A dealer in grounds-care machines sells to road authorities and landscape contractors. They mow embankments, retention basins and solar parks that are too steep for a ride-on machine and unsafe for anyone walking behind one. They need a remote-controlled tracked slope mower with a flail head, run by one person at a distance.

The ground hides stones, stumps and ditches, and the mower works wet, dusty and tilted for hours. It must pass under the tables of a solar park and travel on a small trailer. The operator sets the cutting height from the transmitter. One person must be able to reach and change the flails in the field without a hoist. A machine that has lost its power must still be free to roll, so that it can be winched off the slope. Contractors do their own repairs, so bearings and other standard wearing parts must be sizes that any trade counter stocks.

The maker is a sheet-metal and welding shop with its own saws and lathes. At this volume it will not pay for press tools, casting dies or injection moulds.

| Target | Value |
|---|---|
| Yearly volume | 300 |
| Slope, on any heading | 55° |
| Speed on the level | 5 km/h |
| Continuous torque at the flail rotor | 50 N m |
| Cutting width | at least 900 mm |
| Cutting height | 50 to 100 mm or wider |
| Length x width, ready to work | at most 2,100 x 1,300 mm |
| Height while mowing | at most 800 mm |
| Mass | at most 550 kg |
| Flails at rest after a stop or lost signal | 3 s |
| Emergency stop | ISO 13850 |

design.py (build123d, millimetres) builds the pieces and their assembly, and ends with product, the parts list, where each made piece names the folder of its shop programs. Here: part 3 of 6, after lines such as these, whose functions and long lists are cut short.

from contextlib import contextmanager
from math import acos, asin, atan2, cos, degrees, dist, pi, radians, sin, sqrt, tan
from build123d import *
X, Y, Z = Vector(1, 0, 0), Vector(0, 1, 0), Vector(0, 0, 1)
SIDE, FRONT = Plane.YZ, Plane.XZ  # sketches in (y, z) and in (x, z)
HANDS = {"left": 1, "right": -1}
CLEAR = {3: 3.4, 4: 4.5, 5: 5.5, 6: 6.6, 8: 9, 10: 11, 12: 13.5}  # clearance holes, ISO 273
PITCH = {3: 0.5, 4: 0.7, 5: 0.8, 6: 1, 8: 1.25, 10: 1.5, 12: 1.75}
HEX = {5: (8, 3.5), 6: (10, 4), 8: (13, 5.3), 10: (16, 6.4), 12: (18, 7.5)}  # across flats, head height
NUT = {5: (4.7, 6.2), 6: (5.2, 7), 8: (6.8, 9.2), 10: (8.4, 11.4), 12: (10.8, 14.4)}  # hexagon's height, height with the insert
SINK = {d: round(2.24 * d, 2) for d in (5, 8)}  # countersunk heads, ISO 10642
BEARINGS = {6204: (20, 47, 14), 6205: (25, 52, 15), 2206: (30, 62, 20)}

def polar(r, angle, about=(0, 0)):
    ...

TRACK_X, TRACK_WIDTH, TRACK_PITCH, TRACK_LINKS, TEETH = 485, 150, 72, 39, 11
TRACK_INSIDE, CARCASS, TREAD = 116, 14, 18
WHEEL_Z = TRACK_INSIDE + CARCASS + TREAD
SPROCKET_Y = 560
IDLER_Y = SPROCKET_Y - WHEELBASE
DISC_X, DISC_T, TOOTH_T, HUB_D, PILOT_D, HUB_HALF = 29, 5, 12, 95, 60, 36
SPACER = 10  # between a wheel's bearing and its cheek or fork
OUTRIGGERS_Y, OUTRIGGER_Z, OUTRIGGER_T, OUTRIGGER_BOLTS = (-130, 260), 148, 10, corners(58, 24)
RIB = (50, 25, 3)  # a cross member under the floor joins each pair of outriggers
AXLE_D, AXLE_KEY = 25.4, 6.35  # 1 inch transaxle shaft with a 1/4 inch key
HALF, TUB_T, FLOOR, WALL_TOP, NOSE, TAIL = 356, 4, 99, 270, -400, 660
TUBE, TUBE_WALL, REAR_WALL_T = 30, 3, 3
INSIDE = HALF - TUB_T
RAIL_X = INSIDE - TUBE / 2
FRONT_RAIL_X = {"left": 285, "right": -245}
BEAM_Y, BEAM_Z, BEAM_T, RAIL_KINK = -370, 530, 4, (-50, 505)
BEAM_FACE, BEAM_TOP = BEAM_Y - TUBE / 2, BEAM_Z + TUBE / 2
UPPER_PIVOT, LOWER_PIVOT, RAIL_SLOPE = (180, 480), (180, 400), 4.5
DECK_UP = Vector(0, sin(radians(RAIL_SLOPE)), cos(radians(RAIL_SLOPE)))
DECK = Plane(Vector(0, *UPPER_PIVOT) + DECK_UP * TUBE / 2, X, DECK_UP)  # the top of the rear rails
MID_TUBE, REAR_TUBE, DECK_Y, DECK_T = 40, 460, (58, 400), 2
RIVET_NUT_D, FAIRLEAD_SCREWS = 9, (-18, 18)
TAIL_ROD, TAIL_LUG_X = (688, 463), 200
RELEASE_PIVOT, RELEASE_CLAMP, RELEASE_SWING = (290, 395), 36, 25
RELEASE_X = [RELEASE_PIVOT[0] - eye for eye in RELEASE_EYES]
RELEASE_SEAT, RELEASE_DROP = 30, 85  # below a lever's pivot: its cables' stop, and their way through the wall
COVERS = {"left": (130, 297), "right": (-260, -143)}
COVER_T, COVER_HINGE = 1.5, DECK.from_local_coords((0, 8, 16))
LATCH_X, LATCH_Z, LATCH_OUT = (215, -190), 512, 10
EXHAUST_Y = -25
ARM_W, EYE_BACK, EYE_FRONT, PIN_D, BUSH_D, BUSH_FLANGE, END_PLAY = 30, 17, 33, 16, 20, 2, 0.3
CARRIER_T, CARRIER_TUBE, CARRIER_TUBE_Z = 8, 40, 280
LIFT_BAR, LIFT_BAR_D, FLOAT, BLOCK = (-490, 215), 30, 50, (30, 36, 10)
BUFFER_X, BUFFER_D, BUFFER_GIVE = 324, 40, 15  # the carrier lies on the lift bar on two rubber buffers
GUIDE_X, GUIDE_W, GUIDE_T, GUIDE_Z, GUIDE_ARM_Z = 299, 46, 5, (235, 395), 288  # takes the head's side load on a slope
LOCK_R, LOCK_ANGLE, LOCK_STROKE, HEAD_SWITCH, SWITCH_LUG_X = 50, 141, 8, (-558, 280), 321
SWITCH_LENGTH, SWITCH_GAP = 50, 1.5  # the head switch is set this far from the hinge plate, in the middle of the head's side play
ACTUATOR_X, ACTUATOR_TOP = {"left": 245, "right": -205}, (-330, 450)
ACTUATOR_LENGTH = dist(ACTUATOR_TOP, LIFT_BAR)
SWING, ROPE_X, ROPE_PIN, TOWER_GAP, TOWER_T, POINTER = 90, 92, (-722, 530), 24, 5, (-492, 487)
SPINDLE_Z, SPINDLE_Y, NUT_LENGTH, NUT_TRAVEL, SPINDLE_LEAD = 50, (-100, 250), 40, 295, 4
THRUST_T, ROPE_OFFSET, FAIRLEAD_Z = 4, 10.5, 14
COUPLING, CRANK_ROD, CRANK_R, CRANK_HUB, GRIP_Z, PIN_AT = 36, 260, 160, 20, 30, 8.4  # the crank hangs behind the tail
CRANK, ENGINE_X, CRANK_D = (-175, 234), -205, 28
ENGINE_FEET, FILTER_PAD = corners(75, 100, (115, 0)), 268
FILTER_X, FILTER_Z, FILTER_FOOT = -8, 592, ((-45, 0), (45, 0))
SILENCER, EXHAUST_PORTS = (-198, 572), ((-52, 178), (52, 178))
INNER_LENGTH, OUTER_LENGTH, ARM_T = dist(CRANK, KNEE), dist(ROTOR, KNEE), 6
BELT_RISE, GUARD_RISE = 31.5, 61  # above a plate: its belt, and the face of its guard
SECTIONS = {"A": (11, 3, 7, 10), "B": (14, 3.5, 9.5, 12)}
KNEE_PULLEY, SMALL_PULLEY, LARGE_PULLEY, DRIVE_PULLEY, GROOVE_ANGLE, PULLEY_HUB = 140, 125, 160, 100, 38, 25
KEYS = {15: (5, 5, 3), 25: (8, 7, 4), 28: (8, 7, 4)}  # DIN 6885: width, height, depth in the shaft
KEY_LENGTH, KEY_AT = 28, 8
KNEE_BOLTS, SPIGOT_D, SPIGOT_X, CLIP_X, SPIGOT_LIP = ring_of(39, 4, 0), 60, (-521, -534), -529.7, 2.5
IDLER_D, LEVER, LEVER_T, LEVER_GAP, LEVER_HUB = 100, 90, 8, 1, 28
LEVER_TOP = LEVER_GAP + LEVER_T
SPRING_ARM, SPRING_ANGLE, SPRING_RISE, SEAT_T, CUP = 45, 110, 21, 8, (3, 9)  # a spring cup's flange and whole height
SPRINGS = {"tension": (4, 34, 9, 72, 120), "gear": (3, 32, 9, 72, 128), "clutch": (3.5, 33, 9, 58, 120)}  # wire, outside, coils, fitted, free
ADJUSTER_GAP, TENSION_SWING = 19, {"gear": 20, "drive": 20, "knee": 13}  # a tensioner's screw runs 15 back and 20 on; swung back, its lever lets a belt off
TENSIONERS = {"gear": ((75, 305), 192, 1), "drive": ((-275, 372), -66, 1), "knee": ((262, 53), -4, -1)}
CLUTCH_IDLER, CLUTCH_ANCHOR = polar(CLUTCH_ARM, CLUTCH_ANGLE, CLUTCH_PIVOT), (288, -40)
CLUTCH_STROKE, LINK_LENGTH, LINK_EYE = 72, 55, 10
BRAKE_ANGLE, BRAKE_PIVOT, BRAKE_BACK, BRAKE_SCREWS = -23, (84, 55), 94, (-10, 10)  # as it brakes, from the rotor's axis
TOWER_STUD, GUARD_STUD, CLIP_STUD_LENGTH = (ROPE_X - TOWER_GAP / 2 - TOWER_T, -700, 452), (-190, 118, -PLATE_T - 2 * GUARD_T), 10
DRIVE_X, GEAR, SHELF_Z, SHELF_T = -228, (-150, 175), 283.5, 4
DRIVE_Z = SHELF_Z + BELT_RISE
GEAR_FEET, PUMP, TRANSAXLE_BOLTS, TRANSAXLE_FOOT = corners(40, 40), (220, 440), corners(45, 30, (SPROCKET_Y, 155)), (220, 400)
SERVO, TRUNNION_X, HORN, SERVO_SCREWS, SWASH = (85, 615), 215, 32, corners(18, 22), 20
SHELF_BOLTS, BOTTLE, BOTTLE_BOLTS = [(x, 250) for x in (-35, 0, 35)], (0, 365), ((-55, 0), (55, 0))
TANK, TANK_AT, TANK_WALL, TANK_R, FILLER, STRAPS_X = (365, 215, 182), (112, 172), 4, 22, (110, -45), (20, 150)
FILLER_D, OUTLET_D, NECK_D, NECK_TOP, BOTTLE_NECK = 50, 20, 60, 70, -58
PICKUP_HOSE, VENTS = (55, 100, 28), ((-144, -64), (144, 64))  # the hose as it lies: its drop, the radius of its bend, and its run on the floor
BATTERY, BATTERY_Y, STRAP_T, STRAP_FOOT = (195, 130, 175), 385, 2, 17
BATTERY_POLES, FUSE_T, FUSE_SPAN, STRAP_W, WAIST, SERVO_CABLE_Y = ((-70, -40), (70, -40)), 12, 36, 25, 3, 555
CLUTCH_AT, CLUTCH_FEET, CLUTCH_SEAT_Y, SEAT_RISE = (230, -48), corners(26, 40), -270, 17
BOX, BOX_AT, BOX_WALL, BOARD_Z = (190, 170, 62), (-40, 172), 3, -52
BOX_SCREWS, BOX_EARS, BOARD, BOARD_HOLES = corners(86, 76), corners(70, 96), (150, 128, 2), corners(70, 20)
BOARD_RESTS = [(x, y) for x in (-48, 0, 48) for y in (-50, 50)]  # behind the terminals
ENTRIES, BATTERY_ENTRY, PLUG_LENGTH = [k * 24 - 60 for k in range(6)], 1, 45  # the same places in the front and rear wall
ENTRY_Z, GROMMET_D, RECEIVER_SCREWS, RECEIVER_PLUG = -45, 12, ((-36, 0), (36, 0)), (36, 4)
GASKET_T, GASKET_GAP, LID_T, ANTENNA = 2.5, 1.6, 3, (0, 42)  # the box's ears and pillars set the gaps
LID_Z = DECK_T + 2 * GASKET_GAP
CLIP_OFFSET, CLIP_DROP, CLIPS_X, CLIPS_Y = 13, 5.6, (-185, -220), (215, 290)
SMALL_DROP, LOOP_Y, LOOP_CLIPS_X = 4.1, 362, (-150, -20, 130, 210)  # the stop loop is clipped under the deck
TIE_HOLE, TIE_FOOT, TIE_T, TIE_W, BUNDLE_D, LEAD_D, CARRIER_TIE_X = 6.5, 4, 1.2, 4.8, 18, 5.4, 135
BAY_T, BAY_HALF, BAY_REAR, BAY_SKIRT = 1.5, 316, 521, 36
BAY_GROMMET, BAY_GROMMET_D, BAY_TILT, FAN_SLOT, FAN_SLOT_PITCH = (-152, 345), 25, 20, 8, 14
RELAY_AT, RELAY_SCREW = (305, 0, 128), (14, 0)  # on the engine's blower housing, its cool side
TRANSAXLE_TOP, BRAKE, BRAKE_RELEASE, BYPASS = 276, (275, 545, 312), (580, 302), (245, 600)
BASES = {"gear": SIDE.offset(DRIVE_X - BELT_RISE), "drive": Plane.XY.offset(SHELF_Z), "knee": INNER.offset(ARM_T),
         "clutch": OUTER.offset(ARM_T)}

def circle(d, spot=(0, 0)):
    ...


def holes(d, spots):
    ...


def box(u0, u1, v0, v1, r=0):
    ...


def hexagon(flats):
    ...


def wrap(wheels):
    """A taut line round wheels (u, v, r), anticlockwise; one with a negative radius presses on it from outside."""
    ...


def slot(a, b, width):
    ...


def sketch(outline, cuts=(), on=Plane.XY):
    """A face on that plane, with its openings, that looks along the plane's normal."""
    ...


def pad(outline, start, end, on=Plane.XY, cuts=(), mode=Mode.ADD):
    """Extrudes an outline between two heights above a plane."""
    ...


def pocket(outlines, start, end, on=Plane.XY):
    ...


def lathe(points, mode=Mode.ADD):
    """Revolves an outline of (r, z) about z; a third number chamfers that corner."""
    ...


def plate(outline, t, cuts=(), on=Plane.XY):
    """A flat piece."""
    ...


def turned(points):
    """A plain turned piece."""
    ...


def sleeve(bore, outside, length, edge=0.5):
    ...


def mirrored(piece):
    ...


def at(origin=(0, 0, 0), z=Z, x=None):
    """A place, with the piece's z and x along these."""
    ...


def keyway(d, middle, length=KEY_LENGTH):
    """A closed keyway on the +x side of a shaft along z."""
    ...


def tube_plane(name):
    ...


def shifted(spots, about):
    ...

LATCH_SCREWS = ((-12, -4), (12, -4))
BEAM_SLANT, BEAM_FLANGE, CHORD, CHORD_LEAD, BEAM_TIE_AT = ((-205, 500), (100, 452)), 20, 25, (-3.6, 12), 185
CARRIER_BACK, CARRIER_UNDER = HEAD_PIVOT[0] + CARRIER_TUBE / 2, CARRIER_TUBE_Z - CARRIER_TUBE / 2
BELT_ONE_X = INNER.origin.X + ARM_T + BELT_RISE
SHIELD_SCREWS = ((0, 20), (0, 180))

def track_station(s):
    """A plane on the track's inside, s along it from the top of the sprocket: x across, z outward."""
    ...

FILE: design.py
def make_track():
    ends, w = ((IDLER_Y, WHEEL_Z), (SPROCKET_Y, WHEEL_Z)), TRACK_WIDTH / 2
    tread, guides, windows = [], [], []
    for k in range(TRACK_LINKS):
        stations = [track_station((k + share) * TRACK_PITCH) for share in (0, 0.5)]
        windows.append(sketch(box(-9, 9, -18, 18), on=stations[0].offset(-3)))
        for s, station in zip((1, -1), stations):
            tread += [sketch([(side * 42, -11), (side * (w - 1), -3), (side * (w - 1), 9), (side * 42, 1)], on=station.offset(CARCASS - 3))
                      for side in (1, -1)]
            tread.append(sketch([(s * 11, -13), (s * 24, -19), (s * 39, -13), (s * 39, 13), (s * 24, 19), (s * 11, 13)],
                                on=station.offset(CARCASS - 3)))
            guides.append(sketch(box(s * 12, s * 27, -11, 11), on=stations[1].offset(-TREAD)))
    with BuildPart() as part:
        pad(slot(*ends, 2 * (TRACK_INSIDE + CARCASS)), -w, w, SIDE, [slot(*ends, 2 * TRACK_INSIDE)])
        extrude(tread + guides, amount=TREAD + 3)
        extrude(windows, amount=CARCASS + 5, mode=Mode.SUBTRACT)
        pad(slot(*ends, 2 * WHEEL_Z), -w, w, SIDE, mode=Mode.INTERSECT)
    return part.part


def tapped(d, points, way, depth, pitch=None):
    """Tapped holes of a bought unit, from these points along way."""
    return [{"male": False, "d": d, "pitch": pitch or PITCH[d], "from": tuple(Vector(p)), "to": tuple(Vector(p) + way * depth)} for p in points]


def tap(threads):
    for thread in threads:
        a, b = Vector(thread["from"]), Vector(thread["to"])
        pocket([circle(thread["d"])], 0, (b - a).length, Plane(a, z_dir=b - a))


ENGINE_BASE, PORT_X = FLOOR - CRANK[1], 70
THREADS = {
    "Engine": tapped(10, [(x, y, ENGINE_BASE) for x, y in ENGINE_FEET], Z, 24) + tapped(8,
        [(FILTER_X - ENGINE_X + x, y, FILTER_PAD) for x, y in FILTER_FOOT], -Z, 18)
    + tapped(6, [(PORT_X, y + dy, z) for y, z in EXHAUST_PORTS for dy in (-26, 26)], X, 16),
    "Blower housing": tapped(5, [Vector(RELAY_AT) + Y * RELAY_SCREW[0]], -X, 12),
    "Battery": tapped(6, [(*BATTERY_POLES[0], BATTERY[2] + 10)], -Z, 12),
    "Angle gear": tapped(8, [(x, y, FLOOR) for x, y in GEAR_FEET], Z, 18),
    "Servo": tapped(5, [(x, y, 0) for x, y in SERVO_SCREWS], -Z, 10),
    "Clutch actuator": tapped(6, [(x, y, 0) for x, y in CLUTCH_FEET], Z, 14),
    "Oil bottle": tapped(6, [(x, 0, z) for x, z in BOTTLE_BOLTS], -Y, 12),
    "Silencer": tapped(5, [(x, y, 48) for x, y in SHIELD_SCREWS], -Z, 10),
    "Control box": tapped(5, [(x, y, LID_Z) for x, y in BOX_SCREWS], -Z, 14) + tapped(5, [(x, y, GASKET_GAP) for x, y in BOX_EARS], -Z, 13)
    + tapped(3, [(x, y, BOARD_Z) for x, y in BOARD_HOLES], -Z, 8),
    "Receiver": tapped(5, [(x, y, 0) for x, y in RECEIVER_SCREWS], -Z, 10),
    "Brake block": tapped(5, [(0, y, 0) for y in BRAKE_SCREWS], -X, 10),
    "Clutch rod": tapped(8, [(0, -100, SEAT_RISE)], Y, 14),
    "Lead nut": tapped(6, [(ROPE_OFFSET, -ROPE_OFFSET, 0)], Z, 14),
    "Rivet nut M6": tapped(6, [(0, 0, 0)], -Z, 12),
    "Weld nut M8": tapped(8, [(0, 0, 0)], Z, 6.5),
    "Transaxle shaft": tapped(10, [(0, 0, DISC_X + DISC_T - 0.5)], -Z, 24),
    "Set collar": tapped(6, [(12.5, 0, 6)], -X, 6),
    **{f"{hand.title()} transaxle": tapped(10, [(s * INSIDE, y, z) for y, z in TRANSAXLE_BOLTS], X * -s, 24) + tapped(10,
        [(s * TRANSAXLE_FOOT[0], TRANSAXLE_FOOT[1], FLOOR)], Z, 24) for hand, s in HANDS.items()},
}


def make_engine():
    """About the crankshaft, from the face of the drive side."""
    with BuildPart() as part:
        pad([(-118, ENGINE_BASE), (118, ENGINE_BASE), (118, -105), (104, -95), (112, 25, 30), (55, 100, 30), (-55, 100, 30), (-112, 25, 30),
             (-104, -95), (-118, -105)], 8, 215, SIDE)
        pad(circle(80), 0, 8, SIDE)
        for s in (-1, 1):
            bank = Plane((128, 0, 0), X, (0, s, 1))
            pad(circle(88), 80, 180, bank)
            extrude([sketch(box(-56, 56, -54, 54, 18), on=bank.offset(z)) for z in range(112, 173, 12)], amount=4)
            pad(box(-58, 58, -56, 56, 12), 180, 214, bank)
            pad(box(-46, 46, -36, 36, 14), 214, 238, bank)
        for y, z in EXHAUST_PORTS:
            pad(slot((y - 26, z), (y + 26, z), 34), PORT_X, 110, SIDE)
        pad(box(160, 214, -42, 42, 10), 90, FILTER_PAD - 22)  # carburettor and manifold
        pad(box(138, 256, -24, 24, 8), FILTER_PAD - 22, FILTER_PAD)
        pad(circle(72, (138, -48)), 70, 205, SIDE)  # starter
        pad(circle(76, (110, -45)), 100, 178, FRONT)  # oil filter
        pocket([circle(CRANK_D + 0.1)], 0, 120, SIDE)
        tap(THREADS["Engine"])
    return part.part


def make_blower_housing():
    with BuildPart() as part:
        pad([(-85, -126, 60), (85, -126, 60), (168, 60, 40), (110, 185, 40), (-110, 185, 40), (-168, 60, 40)], 215, 305, SIDE)
        fillet(part.faces().sort_by(Axis.X)[-1].edges(), 18)
        pad(circle(170), 305, 320, SIDE)
        tap(THREADS["Blower housing"])
    return part.part


def make_crankshaft():  # 28 mm with DIN 6885 keyways; z points outboard
    with BuildPart() as part:
        lathe([(0, -118), (CRANK_D / 2, -118), (CRANK_D / 2, ENGINE_X - BELT_ONE_X + 13, 1), (0, ENGINE_X - BELT_ONE_X + 13)])
        keyway(CRANK_D, ENGINE_X - DRIVE_X + KEY_AT)
        keyway(CRANK_D, ENGINE_X - BELT_ONE_X - KEY_AT)
    return part.part


def make_air_filter():
    """About its foot on the carburettor."""
    rise = FILTER_Z - CRANK[1] - FILTER_PAD
    steps = [(0, 52), (38, 52), (42, 56), (42, 44), (50, 44), (53, 40), (53, 28), (60, 28), (63, 24), (63, 6), (68, 6), (68, -8), (63, -8),
             (63, -48), (67, -48), (67, -78), (63, -78), (63, -205), (55, -220), (26, -220), (26, -240), (0, -240)]
    with BuildPart() as part:
        revolve(sketch([(r, -y) for r, y in steps], on=Plane.XY.offset(rise)), Axis((0, 0, rise), Y))
        pad(box(-58, 58, -22, 22, 8), 0, 6, cuts=holes(CLEAR[8], FILTER_FOOT))
        pad(box(-16, 16, -20, 20, 8), 6, rise - 50)
        pad(circle(44, (rise - 22, 170)), 0, 85, Plane((0, 0, 0), Z, -X))  # inlet
        pocket([box(-30, 30, -60, -49)], rise - 3, rise + 3)
        for angle in (145, 325):  # the lid's two clips
            pad(box(62, 72, -7, 7, 2).rotate(Axis.Z, angle).translate((0, rise)), -14, 24, FRONT)
    return part.part


def make_silencer():
    """About its drum's axis, over the crankshaft."""
    face = ENGINE_X + PORT_X - SILENCER[0]
    with BuildPart() as part:
        pad(circle(80), -230, 30, FRONT)
        fillet(part.edges().filter_by(GeomType.CIRCLE), 10)
        outlet = (EXHAUST_Y - CRANK[0], 0)
        pad(circle(28, outlet), -57, 0, SIDE)
        pocket([circle(25, outlet)], -57, -30, SIDE)
        for y, z in EXHAUST_PORTS:
            z += CRANK[1] - SILENCER[1]
            way = Wire([Edge.make_line((face, y, z), (36, y, z)),
                Edge.make_three_point_arc((36, y, z), (36 - 36 * sqrt(0.5), y, z + 36 - 36 * sqrt(0.5)), (0, y, z + 36)),
                Edge.make_line((0, y, z + 36), (0, y, -60))])
            sweep(sketch(circle(26, (y, z)), on=SIDE.offset(face)), way)
            pad(slot((y - 26, z), (y + 26, z), 30), face - 6, face, SIDE, holes(CLEAR[6], [(y + dy, z) for dy in (-26, 26)]))
        pad(box(-17, 17, -75, 75, 14), -72, -25)
        for x, y in SHIELD_SCREWS:
            pad(circle(14, (x, y)), 30, 48)
        tap(THREADS["Silencer"])
    return part.part


def make_left_transaxle():
    with BuildPart() as part:
        pad([(372, FLOOR, 8), (430, FLOOR), (440, 106), (625, 106, 25), (640, 215, 30), (620, TRANSAXLE_TOP, 10), (385, TRANSAXLE_TOP, 20)],
            135, 305, SIDE)
        pad(box(SPROCKET_Y - 60, SPROCKET_Y + 60, 110, 200, 12), 300, INSIDE, SIDE)
        pad(circle(50, (SPROCKET_Y, WHEEL_Z)), INSIDE, TRACK_X - 45, SIDE)
        pad(circle(56, PUMP), 270, DRIVE_Z - 14)
        pad(circle(26, (TRUNNION_X, SERVO[1] - 4)), 270, SHELF_Z + 4)
        pad(circle(44, BRAKE[:2]), 270, BRAKE[2])  # brake magnet
        pad(box(-7, 7, -7, 7, 2).translate((BRAKE[0], BRAKE_RELEASE[1])), -BRAKE_RELEASE[0], -BRAKE[1], FRONT)  # its hand release
        pocket([circle(32.1, (SPROCKET_Y, WHEEL_Z))], 340, TRACK_X, SIDE)
        pocket([circle(15.1, PUMP)], 250, DRIVE_Z)
        pocket([circle(12.1, (TRUNNION_X, SERVO[1]))], 260, DRIVE_Z)
        tap(THREADS["Left transaxle"])
    return part.part


def make_right_transaxle():
    return mirrored(make_left_transaxle())


def make_transaxle_shaft():
    h = DISC_X + DISC_T
    with BuildPart() as part:
        lathe([(0, 342 - TRACK_X), (16, 342 - TRACK_X), (16, -h), (AXLE_D / 2, -h), (AXLE_D / 2, h - 0.5, 1), (0, h - 0.5)])
        pocket([slot((0, -22), (0, 22), AXLE_KEY)], AXLE_D / 2 - 3.5, AXLE_D, SIDE)
        tap(THREADS["Transaxle shaft"])
    return part.part


def small_shaft(inside):
    """A keyed 15 mm shaft of a bought gear; z = 0 is its belt."""
    with BuildPart() as part:
        lathe([(0, -inside), (7.5, -inside), (7.5, PULLEY_HUB + 1, 1), (0, PULLEY_HUB + 1)])
        keyway(15, KEY_AT)
    return part.part


def make_pump_shaft():
    return small_shaft(DRIVE_Z - 252)


def bevel_shaft(apex):
    """A shaft of the angle gear; its bevel wheel is drawn as its pitch cone."""
    with BuildPart() as part:
        add(small_shaft(apex - 30))
        lathe([(0, 20 - apex), (19.6, 20 - apex), (29.6, 30 - apex), (0, 30 - apex)])
    return part.part


def make_gear_input():
    return bevel_shaft(GEAR[0] - DRIVE_X)


def make_gear_output():
    return bevel_shaft(DRIVE_Z - CRANK[1])

def make_angle_gear():
    with BuildPart() as part:
        pad(box(-52, 52, -62, 62, 10), FLOOR, FLOOR + 20)
        pad(box(-30, 30, -36, 36, 10), FLOOR + 20, CRANK[1] - 45)
        pad(box(-45, 45, -45, 45, 8), CRANK[1] - 45, CRANK[1] + 45)
        pad(circle(50), CRANK[1], DRIVE_Z - 14)
        pad(circle(50, (0, CRANK[1])), DRIVE_X - GEAR[0] + 14, 0, SIDE)
        pocket([box(-34, 34, -34, 34, 4)], CRANK[1] - 34, CRANK[1] + 34)
        pocket([circle(15.1)], CRANK[1], DRIVE_Z)
        pocket([circle(15.1, (0, CRANK[1]))], DRIVE_X - GEAR[0], 0, SIDE)
        tap(THREADS["Angle gear"])
    return part.part


def make_pump_fan():
    with BuildPart() as part:
        pad(circle(60), 0, 3, cuts=[circle(34)])
        extrude([sketch(box(26, 75, -1, 1).rotate(Axis.Z, k * 40)) for k in range(9)], amount=16)
        pad(circle(150), 0, 2, cuts=[circle(140)])
    return part.part


def make_servo():
    with BuildPart() as part:
        pad(box(-25, 25, -29, 29, 6), -62, 0)
        pocket([circle(12.1)], -20, 0)
        tap(THREADS["Servo"])
    return part.part


HORN_Z = SHELF_Z + 9


def horn(inside):
    """A shaft with a lever along x and a pin for a link and its clip; z = 0 is the lever's top."""
    with BuildPart() as part:
        pad(circle(12), -inside, -4)
        pad(slot((0, 0), (HORN, 0), 18), -4, 0)
        for d, low, high in ((8, 0, 3.3), (6, 3.3, 4.05), (8, 4.05, 6)):
            pad(circle(d, (HORN, 0)), low, high)
    return part.part


def make_servo_horn():
    return horn(HORN_Z - SHELF_Z + SHELF_T + 18)


def make_swash_lever():
    return horn(HORN_Z - 262)


def make_lift_actuator():
    """From its rear eye along z; the motor lies on the +x side."""
    with BuildPart() as part:
        pad([(-14, -14, 13), (14, -14, 13), (14, 27), (-14, 27)], -10, 10, SIDE, [circle(12.1)])
        pad(box(-23, 67, -25, 25, 8), 26, 64)
        pad(box(-23, 23, -22, 22, 5), 64, 190)
        pad(circle(42, (45, 0)), 64, 165)
        pocket([box(x - 1.5, x + 1.5, s * 20.5, s * 23) for x in (-9, 9) for s in (1, -1)], 68, 186)
        pad(box(-17, 17, -23, 23, 1), 80, 122)  # the end switches' covers
        pocket(holes(5, [(0, z) for z in (36, 54)]), -23, -20, SIDE)
        pocket([circle(22.1)], 66, 190)
    return part.part


def make_actuator_rod():
    with BuildPart() as part:
        pad(circle(22), 90, ACTUATOR_LENGTH - 15)
        pad(circle(LIFT_BAR_D + 15, (0, ACTUATOR_LENGTH)), -12, 12, SIDE, [circle(LIFT_BAR_D + 0.1, (0, ACTUATOR_LENGTH))])
    return part.part


def make_clutch_actuator():
    with BuildPart() as part:
        pad(box(-34, 34, -62, 62, 6), 0, 14)
        pad(box(-18, 18, -80, 100, 5), 6, 44)
        pad(circle(34, (0, 58)), -80, 0, FRONT)
        pocket([circle(14.1, (0, SEAT_RISE))], -60, 80, FRONT)
        tap(THREADS["Clutch actuator"])
    return part.part


def make_clutch_rod():
    with BuildPart() as part:
        pad(circle(14, (0, SEAT_RISE)), -56, 100, FRONT)
        tap(THREADS["Clutch rod"])
    return part.part


def make_spring_link():
    """From its eye along x. It gives at 300 N, and keeps that pull on the lever whatever the cable's friction and the belt's stretch."""
    with BuildPart() as part:
        pad(slot((0, 0), (8, 0), 20), -LINK_EYE / 2, LINK_EYE / 2, cuts=[circle(13)])
        pad(circle(22), 14, LINK_LENGTH, SIDE)
    return part.part


def make_cable_end():
    return turned([(0, -12), (4, -12, 0.6), (4, 0), (5.5, 0), (5.5, 14, 1), (0, 14)])


def make_cable_adjuster():
    with BuildPart() as part:
        lathe([(0, -18), (4, -18, 0.5), (4, 0), (0, 0)])
        pad(hexagon(10), 0, 8)
        pocket([circle(5.2)], -18, 8)
    return part.part


def make_brake_block():
    """A piece of a ring that fits a B groove; the origin is the middle of its back."""
    half = [(LARGE_PULLEY / 2 + h, SECTIONS["B"][0] / 2 + h * tan(radians(GROOVE_ANGLE / 2)) - 0.03) for h in (-5.5, 3)]
    section = [*half, (BRAKE_BACK + 5, half[1][1])]
    section += [(r, -z) for r, z in section[::-1]]
    with BuildPart() as part:
        revolve(sketch(shifted(section, (-BRAKE_BACK, 0)), on=FRONT), Axis((-BRAKE_BACK, 0, 0), Z))
        pad(box(-30, 0, -20, 20), -10, 10, mode=Mode.INTERSECT)
        tap(THREADS["Brake block"])
    return part.part


def make_lead_screw():
    """Tr16x4; z = 0 is its shoulder."""
    with BuildPart() as part:
        lathe([(0, -NUT_TRAVEL - NUT_LENGTH - 6), (8, -NUT_TRAVEL - NUT_LENGTH - 6, 1), (8, 0), (6, 0), (6, 26 + THRUST_T, 1),
               (0, 26 + THRUST_T)])
        pocket([circle(4, (0, 8.6 + THRUST_T + PIN_AT))], -6, 6, SIDE)
    return part.part


def make_lead_nut():
    with BuildPart() as part:
        pad(box(-16.7, 16.7, -16.7, 16.7, 3), 0, NUT_LENGTH, cuts=[circle(16.1)])
        tap(THREADS["Lead nut"])
    return part.part


def make_rope_terminal():
    return turned([(0, -12), (3, -12, 0.5), (3, 0), (3.75, 0), (3.75, 30, 0.5), (0, 30)])


def make_thrust_bearing():
    return sleeve(12.1, 26, THRUST_T, 0.3)


def make_buffer():
    low = LIFT_BAR[1] + LIFT_BAR_D / 2 - CARRIER_UNDER
    return turned([(0, low), (BUFFER_D / 2, low, 2), (BUFFER_D / 2, 0), (4, 0), (4, 8, 0.5), (0, 8)])


def make_lock_plunger():
    """z = 0 is the carrier plate's outside."""
    with BuildPart() as part:
        lathe([(0, -CARRIER_T), (6, -CARRIER_T, 0.5), (6, 0), (0, 0)])
        pad(hexagon(16), 0, 22)
        pocket([circle(8.1)], -CARRIER_T, 22)
        pocket([circle(11.2)], 14 - LOCK_STROKE, 18)
    return part.part


def make_lock_pin():  # drawn back, in its rest
    knob = 22 + LOCK_STROKE
    return turned([(0, -CARRIER_T), (4, -CARRIER_T, 1), (4, 14), (5.5, 14), (5.5, 18), (4, 18), (4, knob), (8, knob), (12.5, knob + 10),
                   (12.5, knob + 16, 2), (0, knob + 16)])


def make_head_switch():
    return turned([(0, -SWITCH_LENGTH), (6, -SWITCH_LENGTH, 0.5), (6, 0, 0.5), (0, 0)])


def make_spindle_crank():
    """Its arm lies along y, and ends in the fork of its grip."""
    with BuildPart() as part:
        pad(circle(24), 0, CRANK_HUB)
        pad(wrap([(0, 0, 12), (0, CRANK_R, 13)]), CRANK_HUB - 5, CRANK_HUB)
        pad(box(-8, 8, CRANK_R - 6, CRANK_R + 10), CRANK_HUB, GRIP_Z + 9)
        pocket([box(-5.1, 5.1, CRANK_R - 6, CRANK_R + 6.02)], CRANK_HUB, GRIP_Z + 9)
        pad(circle(5, (CRANK_R, GRIP_Z)), -6, 6, SIDE)
        pocket([circle(12.05)], 0, CRANK_HUB)
        pocket([circle(4, (0, PIN_AT))], -12, 12, SIDE)
    return part.part


def make_crank_grip():  # folded
    with BuildPart() as part:
        pad(slot((CRANK_R - 14, GRIP_Z), (CRANK_R, GRIP_Z), 12), -5, 5, SIDE, [circle(5.1, (CRANK_R, GRIP_Z))])
        pad(circle(2 * (GRIP_Z - CRANK_HUB) - 0.04, (0, GRIP_Z)), 12 - CRANK_R, 97 - CRANK_R, FRONT)
    return part.part


def make_crank_pin():
    return plate(circle(4), 24)


def make_fairlead():
    """Its eye is bell-mouthed both ways."""
    with BuildPart() as part:
        top = 2 * FAIRLEAD_Z
        pad([(-26, 0), (26, 0), (26, 5), (12.5, 5), (12.5, top, 10), (-12.5, top, 10), (-12.5, 5), (-26, 5)], -12, 12, FRONT)
        eye = Wire([Edge.make_three_point_arc((10, -12), (3.5, 0), (10, 12)),
                    *Wire.make_polygon([(10, 12), (0, 12), (0, -12), (10, -12)], close=False).edges()])
        revolve(sketch(eye, on=Plane.XY.offset(FAIRLEAD_Z)), Axis((0, 0, FAIRLEAD_Z), Y), mode=Mode.SUBTRACT)
        pocket(holes(CLEAR[6], [(x, 0) for x in FAIRLEAD_SCREWS]), 0, 5)
    return part.part


def make_latch():
    """A toggle latch's base, about its pivot."""
    with BuildPart() as part:
        pad(box(-17, 17, -10, 24, 3), -LATCH_OUT, 2.5 - LATCH_OUT, FRONT, holes(CLEAR[4], LATCH_SCREWS))
        for x in (-7.2, 5.2):
            pad(box(-5, LATCH_OUT - 1, -5, 5, 2), x, x + 2, SIDE)
        pad(circle(4), -6, 6, SIDE)
    return part.part


def make_latch_lever():
    hook = BEAM_TOP + COVER_T - LATCH_Z
    return plate([(-16, -32), (-9, -32), (5, -4), (5, hook), (LATCH_OUT + BEAM_T + 7, hook), (LATCH_OUT + BEAM_T + 7, hook + 4, 2),
                  (-3, hook + 4, 4), (-6, 0)], 10, [circle(4.1)], SIDE.offset(-5))


def make_latch_grip():
    return plate(box(-19, -8, -54, -32, 3), 18, on=SIDE.offset(-9))


def make_stop_button():
    return turned([(0, -42), (11, -42), (11, 0), (15, 0), (15, 28), (9, 28), (9, 36), (0, 36)])


def make_stop_knob():
    return turned([(0, 36), (20, 36), (20, 54, 4), (0, 54)])


def make_main_switch():
    with BuildPart() as part:
        lathe([(0, -40), (11, -40), (11, 0), (18, 0), (18, 16, 3), (0, 16)])
        pad(box(-22, 22, -5, 5, 4), 16, 36)
    return part.part


def make_panel_nut():
    return plate(hexagon(30), 6, [circle(22)])


def make_battery():  # size U1
    with BuildPart() as part:
        pad(box(-BATTERY[0] / 2, BATTERY[0] / 2, -BATTERY[1] / 2, BATTERY[1] / 2), 0, BATTERY[2])
        fillet(part.edges(), 4)
        for pole in BATTERY_POLES:
            pad(circle(16, pole), BATTERY[2], BATTERY[2] + 10)
        tap(THREADS["Battery"])
    return part.part


def make_pole_fuse():  # its eye is screwed to the pole; the main lead goes on one stud, and the charging lead on the other
    with BuildPart() as part:
        pad(box(-FUSE_SPAN - 10, FUSE_SPAN + 10, -10, 10, 3), 0, FUSE_T, cuts=[circle(CLEAR[6])])
        for s in (1, -1):
            pad(hexagon(10).translate((s * FUSE_SPAN, 0)), FUSE_T, FUSE_T + NUT[6][1])
    return part.part


def make_ignition_relay():  # its tails join the engine's run line, earth and kill wire
    with BuildPart() as part:
        pad(box(-24, 4, -15, 15, 2), 0, 28)
        pad(box(0, RELAY_SCREW[0] + 7, -8, 8, 3), 0, 2, cuts=[circle(CLEAR[5], RELAY_SCREW)])
    return part.part


def p_clip(drop):
    """A P-clip under a sheet, about its screw; the cable runs along y."""
    with BuildPart() as part:
        pad(box(-6, CLIP_OFFSET, -2, 0), -6, 6, FRONT)
        pad(circle(2 * drop, (CLIP_OFFSET, -drop)), -6, 6, FRONT)
        pocket([circle(2 * drop - 3, (CLIP_OFFSET, -drop))], -6, 6, FRONT)
        pocket([circle(CLEAR[5])], -2, 0)
    return part.part


def make_cable_clip():
    return p_clip(CLIP_DROP)


def make_small_clip():
    return p_clip(SMALL_DROP)


def make_clip_stud():
    return turned([(0, 0), (2.5, 0), (2.5, CLIP_STUD_LENGTH, 0.5), (0, CLIP_STUD_LENGTH)])


def push_tie(d):
    """A cable tie, drawn shut round that diameter, on an arrowhead for a hole in a tube's wall; the leads run along y."""
    r, middle = TIE_HOLE / 2, (0, TIE_FOOT + d / 2)
    with BuildPart() as part:
        lathe([(0, -TUBE_WALL - 4), (r - 1, -TUBE_WALL - 4), (r + 0.4, -TUBE_WALL), (r - 0.05, -TUBE_WALL), (r - 0.05, 0), (6, 0), (6, TIE_T),
               (3.5, TIE_T), (3.5, TIE_FOOT - 0.5), (0, TIE_FOOT - 0.5)])
        pocket([box(-1.8, 1.8, -TUBE_WALL - 4, 0)], -r - 1, r + 1, FRONT)
        pad(circle(d + 2 * TIE_T, middle), -TIE_W / 2, TIE_W / 2, FRONT, [circle(d, middle)])
    return part.part


def make_bundle_tie():
    return push_tie(BUNDLE_D)


def make_lead_tie():
    return push_tie(LEAD_D)


def make_beam_tie():
    """Round the beam plate's slanted chord and the lead behind it; x points forward from the plate's back."""
    t, flange_end = BEAM_T, 2 * BEAM_T + BEAM_FLANGE - 0.5
    wheels = [(2 * t, 0, 2 * t), (flange_end, 0.5 - 2 * t, 0.75), (flange_end, -t - 0.5, 0.75), (t - 0.5, CHORD - 0.5, 0.8), (0.5, CHORD - 0.5, 0.8),
              (*CHORD_LEAD, -CHORD_LEAD[0])]
    with BuildPart() as part:
        pad(wrap([(u, v, r + TIE_T) for u, v, r in wheels]), -TIE_W / 2, TIE_W / 2, cuts=[wrap(wheels)])
        pad(box(-1, t + 1, CHORD + 1, CHORD + 6, 0.5), -3.5, 3.5)
    return part.part


def make_control_box():
    w, d, h = BOX[0] / 2, BOX[1] / 2, BOX[2]
    with BuildPart() as part:
        pad(box(-w, w, -d, d, 8), -h, 0)
        pocket([box(BOX_WALL - w, w - BOX_WALL, BOX_WALL - d, d - BOX_WALL, 5)], BOX_WALL - h, 0)
        extrude([sketch(circle(14, spot), on=Plane.XY.offset(BOX_WALL - h)) for spot in BOX_SCREWS], amount=h - BOX_WALL)
        extrude([sketch(circle(12, spot)) for spot in BOX_SCREWS], amount=LID_Z)
        for x, y in BOX_EARS:
            pad(slot((x, y), (x, y * (d + 4.5) / abs(y)), 14), -16, -3)
            pad(circle(14, (x, y)), -3, GASKET_GAP)
        extrude([sketch(circle(7, spot), on=Plane.XY.offset(BOX_WALL - h)) for spot in BOARD_HOLES + BOARD_RESTS], amount=BOARD_Z + h - BOX_WALL)
        pocket(holes(GROMMET_D, [(x, ENTRY_Z) for x in ENTRIES]), -d, d, FRONT)
        tap(THREADS["Control box"])
    return part.part


def make_lead_socket():  # z = 0 is the outside of the box's wall
    with BuildPart() as part:
        lathe([(0, -11), (6, -11, 0.5), (6, 14, 0.5), (0, 14)])
        pad(hexagon(17), 0, 4)
        pocket([circle(8.2)], -11, 14)
    return part.part


def make_lead_plug():
    return turned([(6, 5, 0.3), (8, 5, 0.5), (8, 18), (7, 18), (7, PLUG_LENGTH - 10), (5.2, PLUG_LENGTH), (4.1, PLUG_LENGTH), (4.1, 14.5), (6, 14.5)])


def make_receiver():
    with BuildPart() as part:
        pad(box(-44, 44, -26, 26, 4), -18, 0)
        tap(THREADS["Receiver"])
    return part.part


def make_antenna():
    return turned([(0, -12), (6, -12, 0.5), (6, 0), (17, 0), (17, 10, 4), (0, 10)])


def make_oil_bottle():  # its neck comes up through the tail plate
    with BuildPart() as part:
        pad(box(-42, 42, -78, 0, 12), -45, 25)
        pad(box(-64, 64, -14, 0, 3), -10, 10)
        pad(circle(28, (0, BOTTLE_NECK)), 25, 106)
        pad(circle(36, (0, BOTTLE_NECK)), 106, 122)
        tap(THREADS["Oil bottle"])
    return part.part


def make_filler_neck():  # its flange is spin welded to the tank
    r, thread = FILLER_D / 2, NECK_D / 2
    return turned([(r - 2.5, -TANK_WALL), (r - 0.1, -TANK_WALL, 0.5), (r - 0.1, 0), (r + 9, 0), (r + 9, 5), (r + 2, 5), (r + 2, NECK_TOP - 18),
                   (thread, NECK_TOP - 18), (thread, NECK_TOP, 0.5), (r - 2.5, NECK_TOP)])


def make_filler_cap():  # z = 0 is the neck's rim
    r = NECK_D / 2
    return turned([(r, -16, 0.5), (r + 5, -16), (r + 5, 14, 4), (0, 14), (0, 2), (r, 2)])


def make_cap_gasket():  # squeezed from 2.5 to 2
    return plate(circle(NECK_D - 1), 2.5, [circle(FILLER_D - 4)], Plane.XY.offset(-0.25))


def make_pickup_grommet():  # its wall is squeezed by 13% between the tank and the pickup
    r = OUTLET_D / 2 + 0.25
    return turned([(6.8, -7), (r - 0.5, -7), (r + 0.5, -TANK_WALL), (r, -TANK_WALL), (r, 0), (r + 4, 0), (r + 4, 3), (6.8, 3)])


def make_fuel_pickup():
    return turned([(2, -30), (2.5, -30), (2.5, -15), (6, -15), (7.5, -7), (7, -7), (7, 3), (11, 3), (11, 7), (4, 7), (4, 22), (2, 22)])


def make_pickup_hose():  # its weighted strainer slides to the tank's lowest place
    drop, r, run = PICKUP_HOSE
    top = -15
    centre, low = (r, top - drop), top - drop - r
    with BuildPart() as part:
        pad(circle(9), top - drop, top, cuts=[circle(4.9)])
        revolve(sketch(circle(9), [circle(4.9)], Plane.XY.offset(top - drop)), Axis((centre[0], 0, centre[1]), -Y), 90)
        pad(circle(9, (0, low)), r, r + run, SIDE, [circle(4.9, (0, low))])
        pad(circle(13, (0, low)), r + run, r + run + 25, SIDE, [circle(4.9, (0, low))])
    return part.part


def make_vent_valve():  # its float shuts it while petrol stands at it
    return turned([(0, -34), (6, -34, 1), (6, -15), (7.5, -7), (7, -7), (7, 3), (11, 3), (11, 19, 2), (0, 19)])


def grommet(wall, d=GROMMET_D):
    """z = 0 is the face of the wall that it is pushed into."""
    r = d / 2
    return turned([(r - 2, -wall - 2), (r, -wall - 2), (r + 0.8, -wall), (r, -wall), (r, 0), (r + 2.5, 0), (r + 2.5, 2, 0.8), (r - 2, 2)])


def make_bay_grommet():  # the battery lead's lug passes it
    return grommet(BAY_T, BAY_GROMMET_D)


def make_box_grommet():
    return grommet(BOX_WALL)


def make_shelf_grommet():  # split, to go round its lead
    with BuildPart() as part:
        add(grommet(SHELF_T))
        pocket([box(-0.2, 0.2, 0, GROMMET_D)], -2 * SHELF_T, SHELF_T)
    return part.part


def groove(section, r):
    """A V-belt's section about its datum radius, as (r, z)."""
    width, over, under, _ = SECTIONS[section]
    return [(r + h, s * (width / 2 + h * tan(radians(GROOVE_ANGLE / 2)))) for h, s in ((over, -1), (-under, -1), (-under, 1), (over, 1))]


def hub_radius(bore):
    return 17 if bore < 20 else 25


def pulley(section, d, bore):
    """Its belt runs at z = 0, and its hub stands toward +z."""
    rim, hub, (a, b, c, e), (w, h, depth) = SECTIONS[section][3], hub_radius(bore), groove(section, d / 2), KEYS[bore]
    web = b[0] - 7
    with BuildPart() as part:
        lathe([(bore / 2, -rim), (hub, -rim), (hub, -4), (web, -4), (web, -rim), (a[0], -rim), a, b, (b[0] - 3, b[1]), (c[0] - 3, c[1]), c,
               e, (a[0], rim), (hub, rim), (hub, PULLEY_HUB), (bore / 2, PULLEY_HUB)])
        pocket([box(0, bore / 2 - depth + h + 0.3, -w / 2, w / 2)], -rim, PULLEY_HUB)
        tap(set_thread(bore))
    return part.part


def set_thread(bore):
    return tapped(KEYS[bore][0], [(hub_radius(bore), 0, PULLEY_HUB - 6)], -X, hub_radius(bore) - bore / 2)


def belt(section, wheels):
    path = wrap(wheels)
    start, way = path.position_at(0), path.tangent_at(0)
    with BuildPart() as part:
        sweep(sketch(groove(section, 0), on=Plane(start, way.cross(Z), -way)), path)
    return part.part


def back_idler(section, spot):
    return (*spot, -IDLER_D / 2 - SECTIONS[section][1])


def tensioner_idler(section, kind):
    pivot, angle, _ = TENSIONERS[kind]
    return back_idler(section, polar(LEVER, angle, pivot))


def make_knee_belt():
    return belt("B", [(0, 0, SMALL_PULLEY / 2), (INNER_LENGTH, 0, KNEE_PULLEY / 2), tensioner_idler("B", "knee")])


def make_rotor_belt():
    return belt("B", [(0, 0, LARGE_PULLEY / 2), (OUTER_LENGTH, 0, SMALL_PULLEY / 2), back_idler("B", CLUTCH_IDLER)])


def make_gear_belt():
    return belt("A", [(*CRANK, DRIVE_PULLEY / 2), (GEAR[1], CRANK[1], DRIVE_PULLEY / 2), tensioner_idler("A", "gear")])


def make_pump_belt():
    r = DRIVE_PULLEY / 2
    return belt("A", [(*GEAR, r), (*PUMP, r), (-PUMP[0], PUMP[1], r), tensioner_idler("A", "drive")])


def make_bearing_spacer():
    return sleeve(20.1, 28, SPACER, 0.3)


def make_idler_stud():
    return turned([(0, 0), (5, 0), (5, 55, 0.8), (0, 55)])


def make_idler_sleeve():
    return turned([(5.1, LEVER_TOP), (9, LEVER_TOP), (9, BELT_RISE - 8), (12, BELT_RISE - 8), (12, BELT_RISE + 8), (9, BELT_RISE + 8),
                   (9, BELT_RISE + 10), (5.1, BELT_RISE + 10)])


def make_idler_pulley():
    r = IDLER_D / 2
    half = [(12.05, 8.1), (11, 8.1), (11, 9.5), (20, 9.5), (20, 1.5), (r - 2, 1.5), (r - 2, 12.5), (r + 5, 12.5), (r + 5, 10.5), (r, 10.5)]
    return turned([(u, BELT_RISE - z) for u, z in half] + [(u, BELT_RISE + z) for u, z in half[::-1]])


# Standard parts
def key(w, h, length):
    return plate(slot((0, (w - length) / 2), (0, (length - w) / 2), w), h, on=SIDE)


def bearing_ring(number, outer):
    d, big, w = BEARINGS[number]
    race = d + 0.32 * (big - d)
    seat, gap = (big / 2, race / 2 + 0.1) if outer else (d / 2, race / 2)
    return turned([(seat, 0, 0.6), (gap, 0), (gap, w), (seat, w, 0.6)])


def plain_bush(length, bore=PIN_D, outside=BUSH_D):
    return sleeve(bore + 0.04, outside + 0.05, length, 0.3)


def make_link_bush():  # its flange bears on the frame or the carrier
    bore, seat, rim, end = (PIN_D + 0.04) / 2, (BUSH_D + 0.05) / 2, BUSH_D / 2 + 2, 30 - BUSH_FLANGE
    return turned([(bore, -BUSH_FLANGE, 0.3), (rim, -BUSH_FLANGE), (rim, 0), (seat, 0), (seat, end, 0.3), (bore, end, 0.3)])


def make_flanged_bush():
    r = SPIGOT_D / 2
    return turned([(r + 0.03, -2), (r + 7, -2), (r + 7, 0), (r + 2, 0), (r + 2, ARM_T + 0.4), (r + 0.03, ARM_T + 0.4)])


def clip(groove_d, outside, t, mouth):
    with BuildPart() as part:
        pad(circle(outside), 0, t, cuts=[circle(groove_d)])
        pocket([box(0, outside, -mouth / 2, mouth / 2)], 0, t)
    return part.part


def screw(kind, d, length):
    with BuildPart() as part:
        lathe([(0, -length), (d / 2, -length, 0.6), (d / 2, 0), (0, 0)])
        if kind == "Hex":
            pad(hexagon(HEX[d][0]), 0, HEX[d][1])
        elif kind == "Countersunk":
            lathe([(0, 0), (SINK[d] / 2, 0), (d / 2, (d - SINK[d]) / 2), (0, (d - SINK[d]) / 2)])
            pocket([hexagon({5: 3, 8: 5}[d])], -0.38 * d, 0)
        elif kind == "Set":
            pocket([hexagon(d / 2)], -0.4 * d, 0)
        else:
            r, h = ({3: 2.75, 5: 4.25, 6: 5, 8: 6.5, 10: 8}[d], d) if kind == "Cap" else ({4: 3.8, 5: 4.75, 6: 5.25, 8: 7, 10: 8.75}[d],
                0.55 * d)
            lathe([(0, 0), (r, 0), (r, h, 0.1 * d), (0, h)] if kind == "Cap" else [(0, 0), (r, 0), (r, 0.2 * h), (0.78 * r, 0.68 * h),
                (0.42 * r, h), (0, h)])
            pocket([hexagon({3: 2.5, 5: 4, 6: 5, 8: 6, 10: 8}[d] if kind == "Cap" else {4: 2.5, 5: 3, 6: 4, 8: 5, 10: 6}[d])], 0.45 * h, h)
    return part.part


def lock_nut(d):
    with BuildPart() as part:
        pad(hexagon(HEX[d][0]), 0, NUT[d][0])
        pad(circle(HEX[d][0] * 0.88), NUT[d][0], NUT[d][1])
        pocket([circle(d)], 0, NUT[d][1])
    return part.part


def make_wing_nut():  # DIN 315 M8
    with BuildPart() as part:
        lathe([(0, 0), (8, 0), (6.4, 10.4), (0, 10.4)])
        pad([(-6, 3.7), (6, 3.7), (20, 14), (20, 18.4), (13.6, 20.8), (6, 10.4), (-6, 10.4), (-13.6, 20.8), (-20, 18.4), (-20, 14)], -1.6,
            1.6, FRONT)
        pocket([circle(8)], 0, 21)
    return part.part


def shoulder_screw(d, shoulder, thread):
    """z = 0 is the face that its shoulder seats on."""
    with BuildPart() as part:
        lathe([(0, -thread), (d / 2, -thread, 0.5), (d / 2, 0), (d / 2 + 1, 0), (d / 2 + 1, shoulder), (d + 0.5, shoulder),
               (d + 0.5, shoulder + 4, 0.8), (0, shoulder + 4)])
        pocket([hexagon(d / 2 + 1)], shoulder + 1, shoulder + 4)
    return part.part


def make_eye_bolt():  # DIN 580 M12
    with BuildPart() as part:
        lathe([(0, -22), (6, -22, 0.6), (6, 0), (15, 0), (15, 3), (9, 11), (0, 11)])
        with Locations(at((0, 0, 30), X)):
            Torus(21, 6)
    return part.part


def make_rivet():
    return turned([(0, 2.4), (2, 1.8), (3.5, 0), (2, 0), (2, -3), (3.5, -3), (2, -4.8), (0, -5.4)])


def make_set_collar():  # DIN 705
    with BuildPart() as part:
        pad(circle(25), 0, 12, cuts=[circle(14)])
        tap(THREADS["Set collar"])
    return part.part


# Assembly: each put() places copies, gives them their body and joins, and is the next step of the order.
# Welds are MAG fillets, weld nuts projection welds. Screws in tapped steel go in with threadlocker
PLACES, BODIES, JOINS, ORDER, JOINTS, SPRING_ENDS = {}, {"frame": []}, [], [], [], []
GROUPS = [ORDER]


def place(name, where, body):
    PLACES.setdefault(name, []).append(where if isinstance(where, Location) else Location(Vector(where)))
    BODIES.setdefault(body, []).append(copy := f"{name}-{len(PLACES[name])}")
    return copy


def step(names, way, travel=80, **more):
    """way: where the copies come from, a list of moves from their place outward, or how they are worked in."""
    how = {"in_place": way} if isinstance(way, str) else {"path": [tuple(move) for move in way]} if isinstance(way,
        list) else {"from": tuple(way), "travel": travel}
    GROUPS[-1].append({"put": names, **(how if GROUPS[-1] else {}), **more})


def put(name, where, body, way=Z, travel=80, **joins):
    names = [place(name, one, body) for one in (where if isinstance(where, list) else [where])]
    step(names, way, travel)
    JOINS.extend([copy, other, how] for how, others in joins.items() for other in ([others] if isinstance(others, str) else others)
                 for copy in names)
    return names if isinstance(where, list) else names[0]


def unit(parts, way=Z, travel=80):
    """The parts (name, place, body) of one bought unit."""
    step(names := [place(*part) for part in parts], way, travel)
    return names


@contextmanager
def group(name, way, travel=80, **more):
    GROUPS.append([])
    yield
    steps = GROUPS.pop()
    GROUPS[-1].append({"group": name, "steps": steps})
    step([f"@{name}"], way, travel, **more)


def screws(kind, d, length, points, way, body, grip=None, then=()):
    """Screws whose heads bear at these points and look along way; with a grip, their nuts too. then: how the last of them get clear."""
    names = put(f"{kind} screw M{d}x{length}", [at(p, way) for p in points], body, [way * (length + 1), *(() if grip else then)])
    if grip:
        put(f"Lock nut M{d}", [at(Vector(p) - way * grip, -way) for p in points], body, [way * (grip - length - 1), *then])
    return names


def on(plane, spots, z=0):
    return [plane.from_local_coords((u, v, z)) for u, v in spots]


def across(x, spots):
    return [Vector(x, y, z) for y, z in spots]


def outward(s, inner, thickness):
    """Where a plate drawn toward +x starts, if its inner face lies that far out on side s."""
    return inner if s > 0 else -inner - thickness


def hinge(name, parent, point, axis, span=None, **more):
    JOINTS.append({"name": name, "type": "hinge", "on": parent, "moves": name, "at": tuple(point), "axis": tuple(axis),
                   **({"range": span} if span else {}), **more})


def slide(name, parent, point, axis, span, **more):
    JOINTS.append({"name": name, "type": "slide", "on": parent, "moves": name, "at": tuple(point), "axis": tuple(axis), "range": span,
                   **more})


def bearing(number, point, way, shaft, housing):
    """Pushed in against way, up to the shoulder at point; shaft and housing are (copy, body); without a copy, that ring slides."""
    rings = unit([(f"Bearing {number} {ring}", at(point, way), body) for ring, (_, body) in (("inner", shaft), ("outer", housing))], way,
                 90)
    JOINS.extend([ring, seat, "press"] for ring, (seat, _) in zip(rings, (shaft, housing)) if seat)
    return rings


def pinned(name, point, way, grip, body, side, clip_name="Clip 12"):
    """A headed pin that goes in against way, and its clip, which comes from side."""
    copy = put(name, at(point, way), body, way, grip + 8)
    put(clip_name, at(point - way * grip, -way, -side), body, side, 25, snap=copy)
    return copy


def keyed(name, bore, where, body, way, travel=42, fan=False):
    """A pulley with its key and set screw; where has the belt at z = 0 and the keyway on +x."""
    (w, h, depth), plane, length = KEYS[bore], Plane(where), 10 if bore > 20 else 8
    put(f"Key {w}x{h}", where * Pos(bore / 2 - depth, 0, KEY_AT), body, plane.x_dir, 12)
    unit([(name, where, body)] + [("Pump fan", where * Pos(0, 0, SECTIONS["A"][3]) * Rot(0, 0, 20), body)] * fan, way, travel)
    put(f"Set screw M{w}x{length}", at(plane.from_local_coords((bore / 2 - depth + h + length, 0, PULLEY_HUB - 6)), plane.x_dir), body,
        plane.x_dir, 12)


def heading(base, angle):
    return base.x_dir * cos(radians(angle)) + base.y_dir * sin(radians(angle))


def weld_seat(point, facing, up, body, base, way=None):
    """A spring seat with the middle of its face at point."""
    return put("Spring seat", Plane(point - up * SPRING_RISE, facing.cross(up), up).location, body, way or up, weld=base)


def weld_pin(base, spot, body, carrier):
    return put("Lever pin", at(base.from_local_coords((*spot, -ARM_T)), -base.z_dir), body, -base.z_dir, 50, weld=carrier)


def weld_lever(name, base, spot, angle, body, sense=1):
    """A lever on its bushed hub; with a sense of -1 it is turned over."""
    up, pivot = base.z_dir, base.from_local_coords(spot)
    lever = put(name, at(pivot + up * (LEVER_GAP if sense > 0 else LEVER_TOP), up * sense, heading(base, angle)), body)
    return lever, put("Lever hub", at(pivot + up * END_PLAY, up), body, up, 20, weld=lever)


@contextmanager
def lever_on(pin, base, spot, body, parent, side, span=None):
    """What is put inside is built aside, and goes on the pin; its clip comes from side."""
    up, pivot = base.z_dir, base.from_local_coords(spot)
    with group(body, up, 80):
        yield
    put("Clip 12", at(pivot + up * (ARM_W + 2 * END_PLAY), up, -side), parent, side, 16, snap=pin)
    hinge(body, parent, pivot, up, span)


def bush_hub(hub, base, spot, body):
    put("Long bush", at(base.from_local_coords((*spot, END_PLAY)), base.z_dir), body, base.z_dir, 35, press=hub)


def screw_cup(point, way, body):
    put("Spring cup", at(point, way), body, way, 10)
    screws("Hex", 8, 16, [point + way * CUP[1]], way, body)


def fit_idler(base, spot, body):
    where = at(base.from_local_coords(spot), base.z_dir)
    unit([("Idler sleeve", where, body), ("Idler pulley", where, f"{body} pulley")], base.z_dir, 60)
    return where.position


def fit_spring(kind, body, parent, point, way, up):
    """Between two cups; the lever's one stands on point."""
    ends = [point + way * (CUP[0] + length) for length in (0, SPRINGS[kind][3])]
    spring = put(f"{kind.title()} spring", at(ends[0], way), parent, up, 45)
    SPRING_ENDS.append({"copy": spring, "from": [body, tuple(ends[0])], "to": [parent, tuple(ends[1])]})


def fit_tensioner(kind, spring, parent, carrier):
    """An idler on its lever, with a long spring whose far cup is set by a screw."""
    base, (pivot, angle, sense), name = BASES[kind], TENSIONERS[kind], f"{kind} tensioner"
    up, arm, idler = base.z_dir, angle - sense * SPRING_ANGLE, polar(LEVER, angle, pivot)
    point, way = base.from_local_coords((*polar(SPRING_ARM, arm, pivot), SPRING_RISE)), heading(base, arm - sense * 90)
    cup = point + way * (SPRINGS[spring][3] + 2 * CUP[0])
    pin = weld_pin(base, pivot, parent, carrier)
    weld_seat(cup + way * ADJUSTER_GAP, -way, up, parent, carrier)
    with group(f"{name} screw", [way * -36, up * 60]):
        put("Hex screw M8x60", at(cup - way * CUP[1], -way), parent)
        put("Spring cup", at(cup, -way), parent, way, 62)
        put("Thin nut M8", at(cup, way), parent, way, 55)
    put("Thin nut M8", at(cup + way * (ADJUSTER_GAP + SEAT_T), way), parent, way, 26)
    with lever_on(pin, base, pivot, name, parent, heading(base, angle + sense * 90), sorted([0, -sense * TENSION_SWING[kind]])):
        lever, hub = weld_lever("Tension lever", base, pivot, angle, name, sense)
        put("Idler stud", at(base.from_local_coords((*idler, LEVER_GAP)), up), name, up, 12, weld=lever)  # plug welded, ground flush behind
        weld_seat(point, way, heading(base, arm), name, lever, up)
        bush_hub(hub, base, pivot, name)
        screw_cup(point, way, name)
        axis = fit_idler(base, idler, name)
        put("Lock nut M10", at(axis + up * (BELT_RISE + 10), up), name, up, 20)
    fit_spring(spring, name, parent, point, way, up)
    hinge(f"{name} pulley", name, axis, up)


def fit_adjuster(name, face, way, body, then):
    """A cable adjuster, screwed into the tapped stop that has this face."""
    with group(name, [way * 20, *then]):
        put("Cable adjuster", at(face + way * 8, way), body)
        put("Thin nut M8", at(face, way), body, -way, 15)


# The stops of the clutch cable and the release cables; each sheath comes from the stop's -y side
CLUTCH_STOP = Plane((CLUTCH_AT[0], CLUTCH_SEAT_Y, FLOOR))
RELEASE_STOPS = [Plane((s * sum(RELEASE_X) / 2, TAIL + REAR_WALL_T, RELEASE_PIVOT[1] - RELEASE_SEAT), -X, Y) for s in (1, -1)]

def weld_frame():
    def tube(name, shift=(0, 0, 0), base=Location(), **more):
        return put(name.capitalize(), base * Location(Vector(shift)) * tube_plane(name).location, "frame", **more)

    tub = put("Tub", (0, 0, 0), "frame")
    put("Pivot doubler", at((-INSIDE, *CRANK), -X), "frame", -X, weld=tub)
    for y in OUTRIGGERS_Y:
        rib = put("Floor rib", at((0, y, FLOOR - TUB_T - RIB[1] / 2), X), "frame", -Z, weld=tub)
        for s in (1, -1):
            put("Outrigger pad", (outward(s, HALF, OUTRIGGER_T), y, OUTRIGGER_Z), "frame", X * s, weld=[tub, rib])
    put("Front wall", (0, NOSE, 0), "frame", -Y, weld=tub)
    wall = put("Rear wall", (0, TAIL + REAR_WALL_T, 0), "frame", Y, weld=tub)
    put("Cable stop", CLUTCH_STOP.location, "frame", weld=tub)
    put("Release stop", [stop.location for stop in RELEASE_STOPS], "frame", Y, weld=wall)
    posts = [tube("front post", (x, 0, 0), weld=tub) for x in FRONT_RAIL_X.values()]
    put("Side guide", (GUIDE_X, 0, GUIDE_Z[0]), "frame", -Y, weld=posts[0])
    beam = tube("front tube", weld=posts)
    for x in ACTUATOR_X.values():
        put("Actuator lug", [(x + side, 0, 0) for side in (-16.5, 10.5)], "frame", Y, weld=beam)
    put("Beam plate", (0, BEAM_FACE, 0), "frame", -Y, weld=[beam, *posts])
    rails = []
    for hand, s in HANDS.items():
        legs = [tube("rear post", (s * RAIL_X, 0, 0), way=X * -s, weld=[tub, wall]),
                tube("brace", (s * RAIL_X, 0, 0), way=X * -s, weld=tub)]
        rails.append(tube("rear rail", ((s - 1) * RAIL_X, 0, 0), weld=legs))
        front = tube("front rail", (FRONT_RAIL_X[hand] - FRONT_RAIL_X["left"], 0, 0), weld=beam)
        tube(f"{hand} mid rail", way=X * s, weld=[front, rails[-1]])
        side = put("Side plate", (outward(s, INSIDE, TUB_T), 0, 0), "frame", X * s, weld=[rails[-1], *legs])
        put("Pivot boss", at((s * RAIL_X, *LOWER_PIVOT), Y), "frame", X * -s, weld=[side, legs[1]])
        put("Tail lug", (outward(s, TAIL_LUG_X, 6), 0, 0), "frame", Y, weld=wall)
    middle, rear = (tube("cross tube", (0, y, 0), DECK.location, weld=rails) for y in (MID_TUBE, REAR_TUBE))
    tail = put("Tail plate", DECK.location, "frame", weld=[rear, *rails])
    put("Crank lug", DECK.location * Pos(ROPE_X, REAR_TUBE + 3, 0), "frame", DECK_UP, weld=tail)
    put("Cover lug", [DECK.location * Pos(x, 0, 0) for a, b in COVERS.values() for x in (a + 2, b - 8)], "frame", -Y, weld=middle)
    saddle = tube("spindle saddle", base=DECK.location, weld=middle)
    housing = put("Spindle housing", DECK.location * at((ROPE_X, SPINDLE_Y[0], SPINDLE_Z), Y, X) * Rot(0, 0, 180), "frame", weld=saddle)
    put("Spindle plate", DECK.location * at((ROPE_X, SPINDLE_Y[1], SPINDLE_Z), Y), "frame", DECK.y_dir, weld=housing)
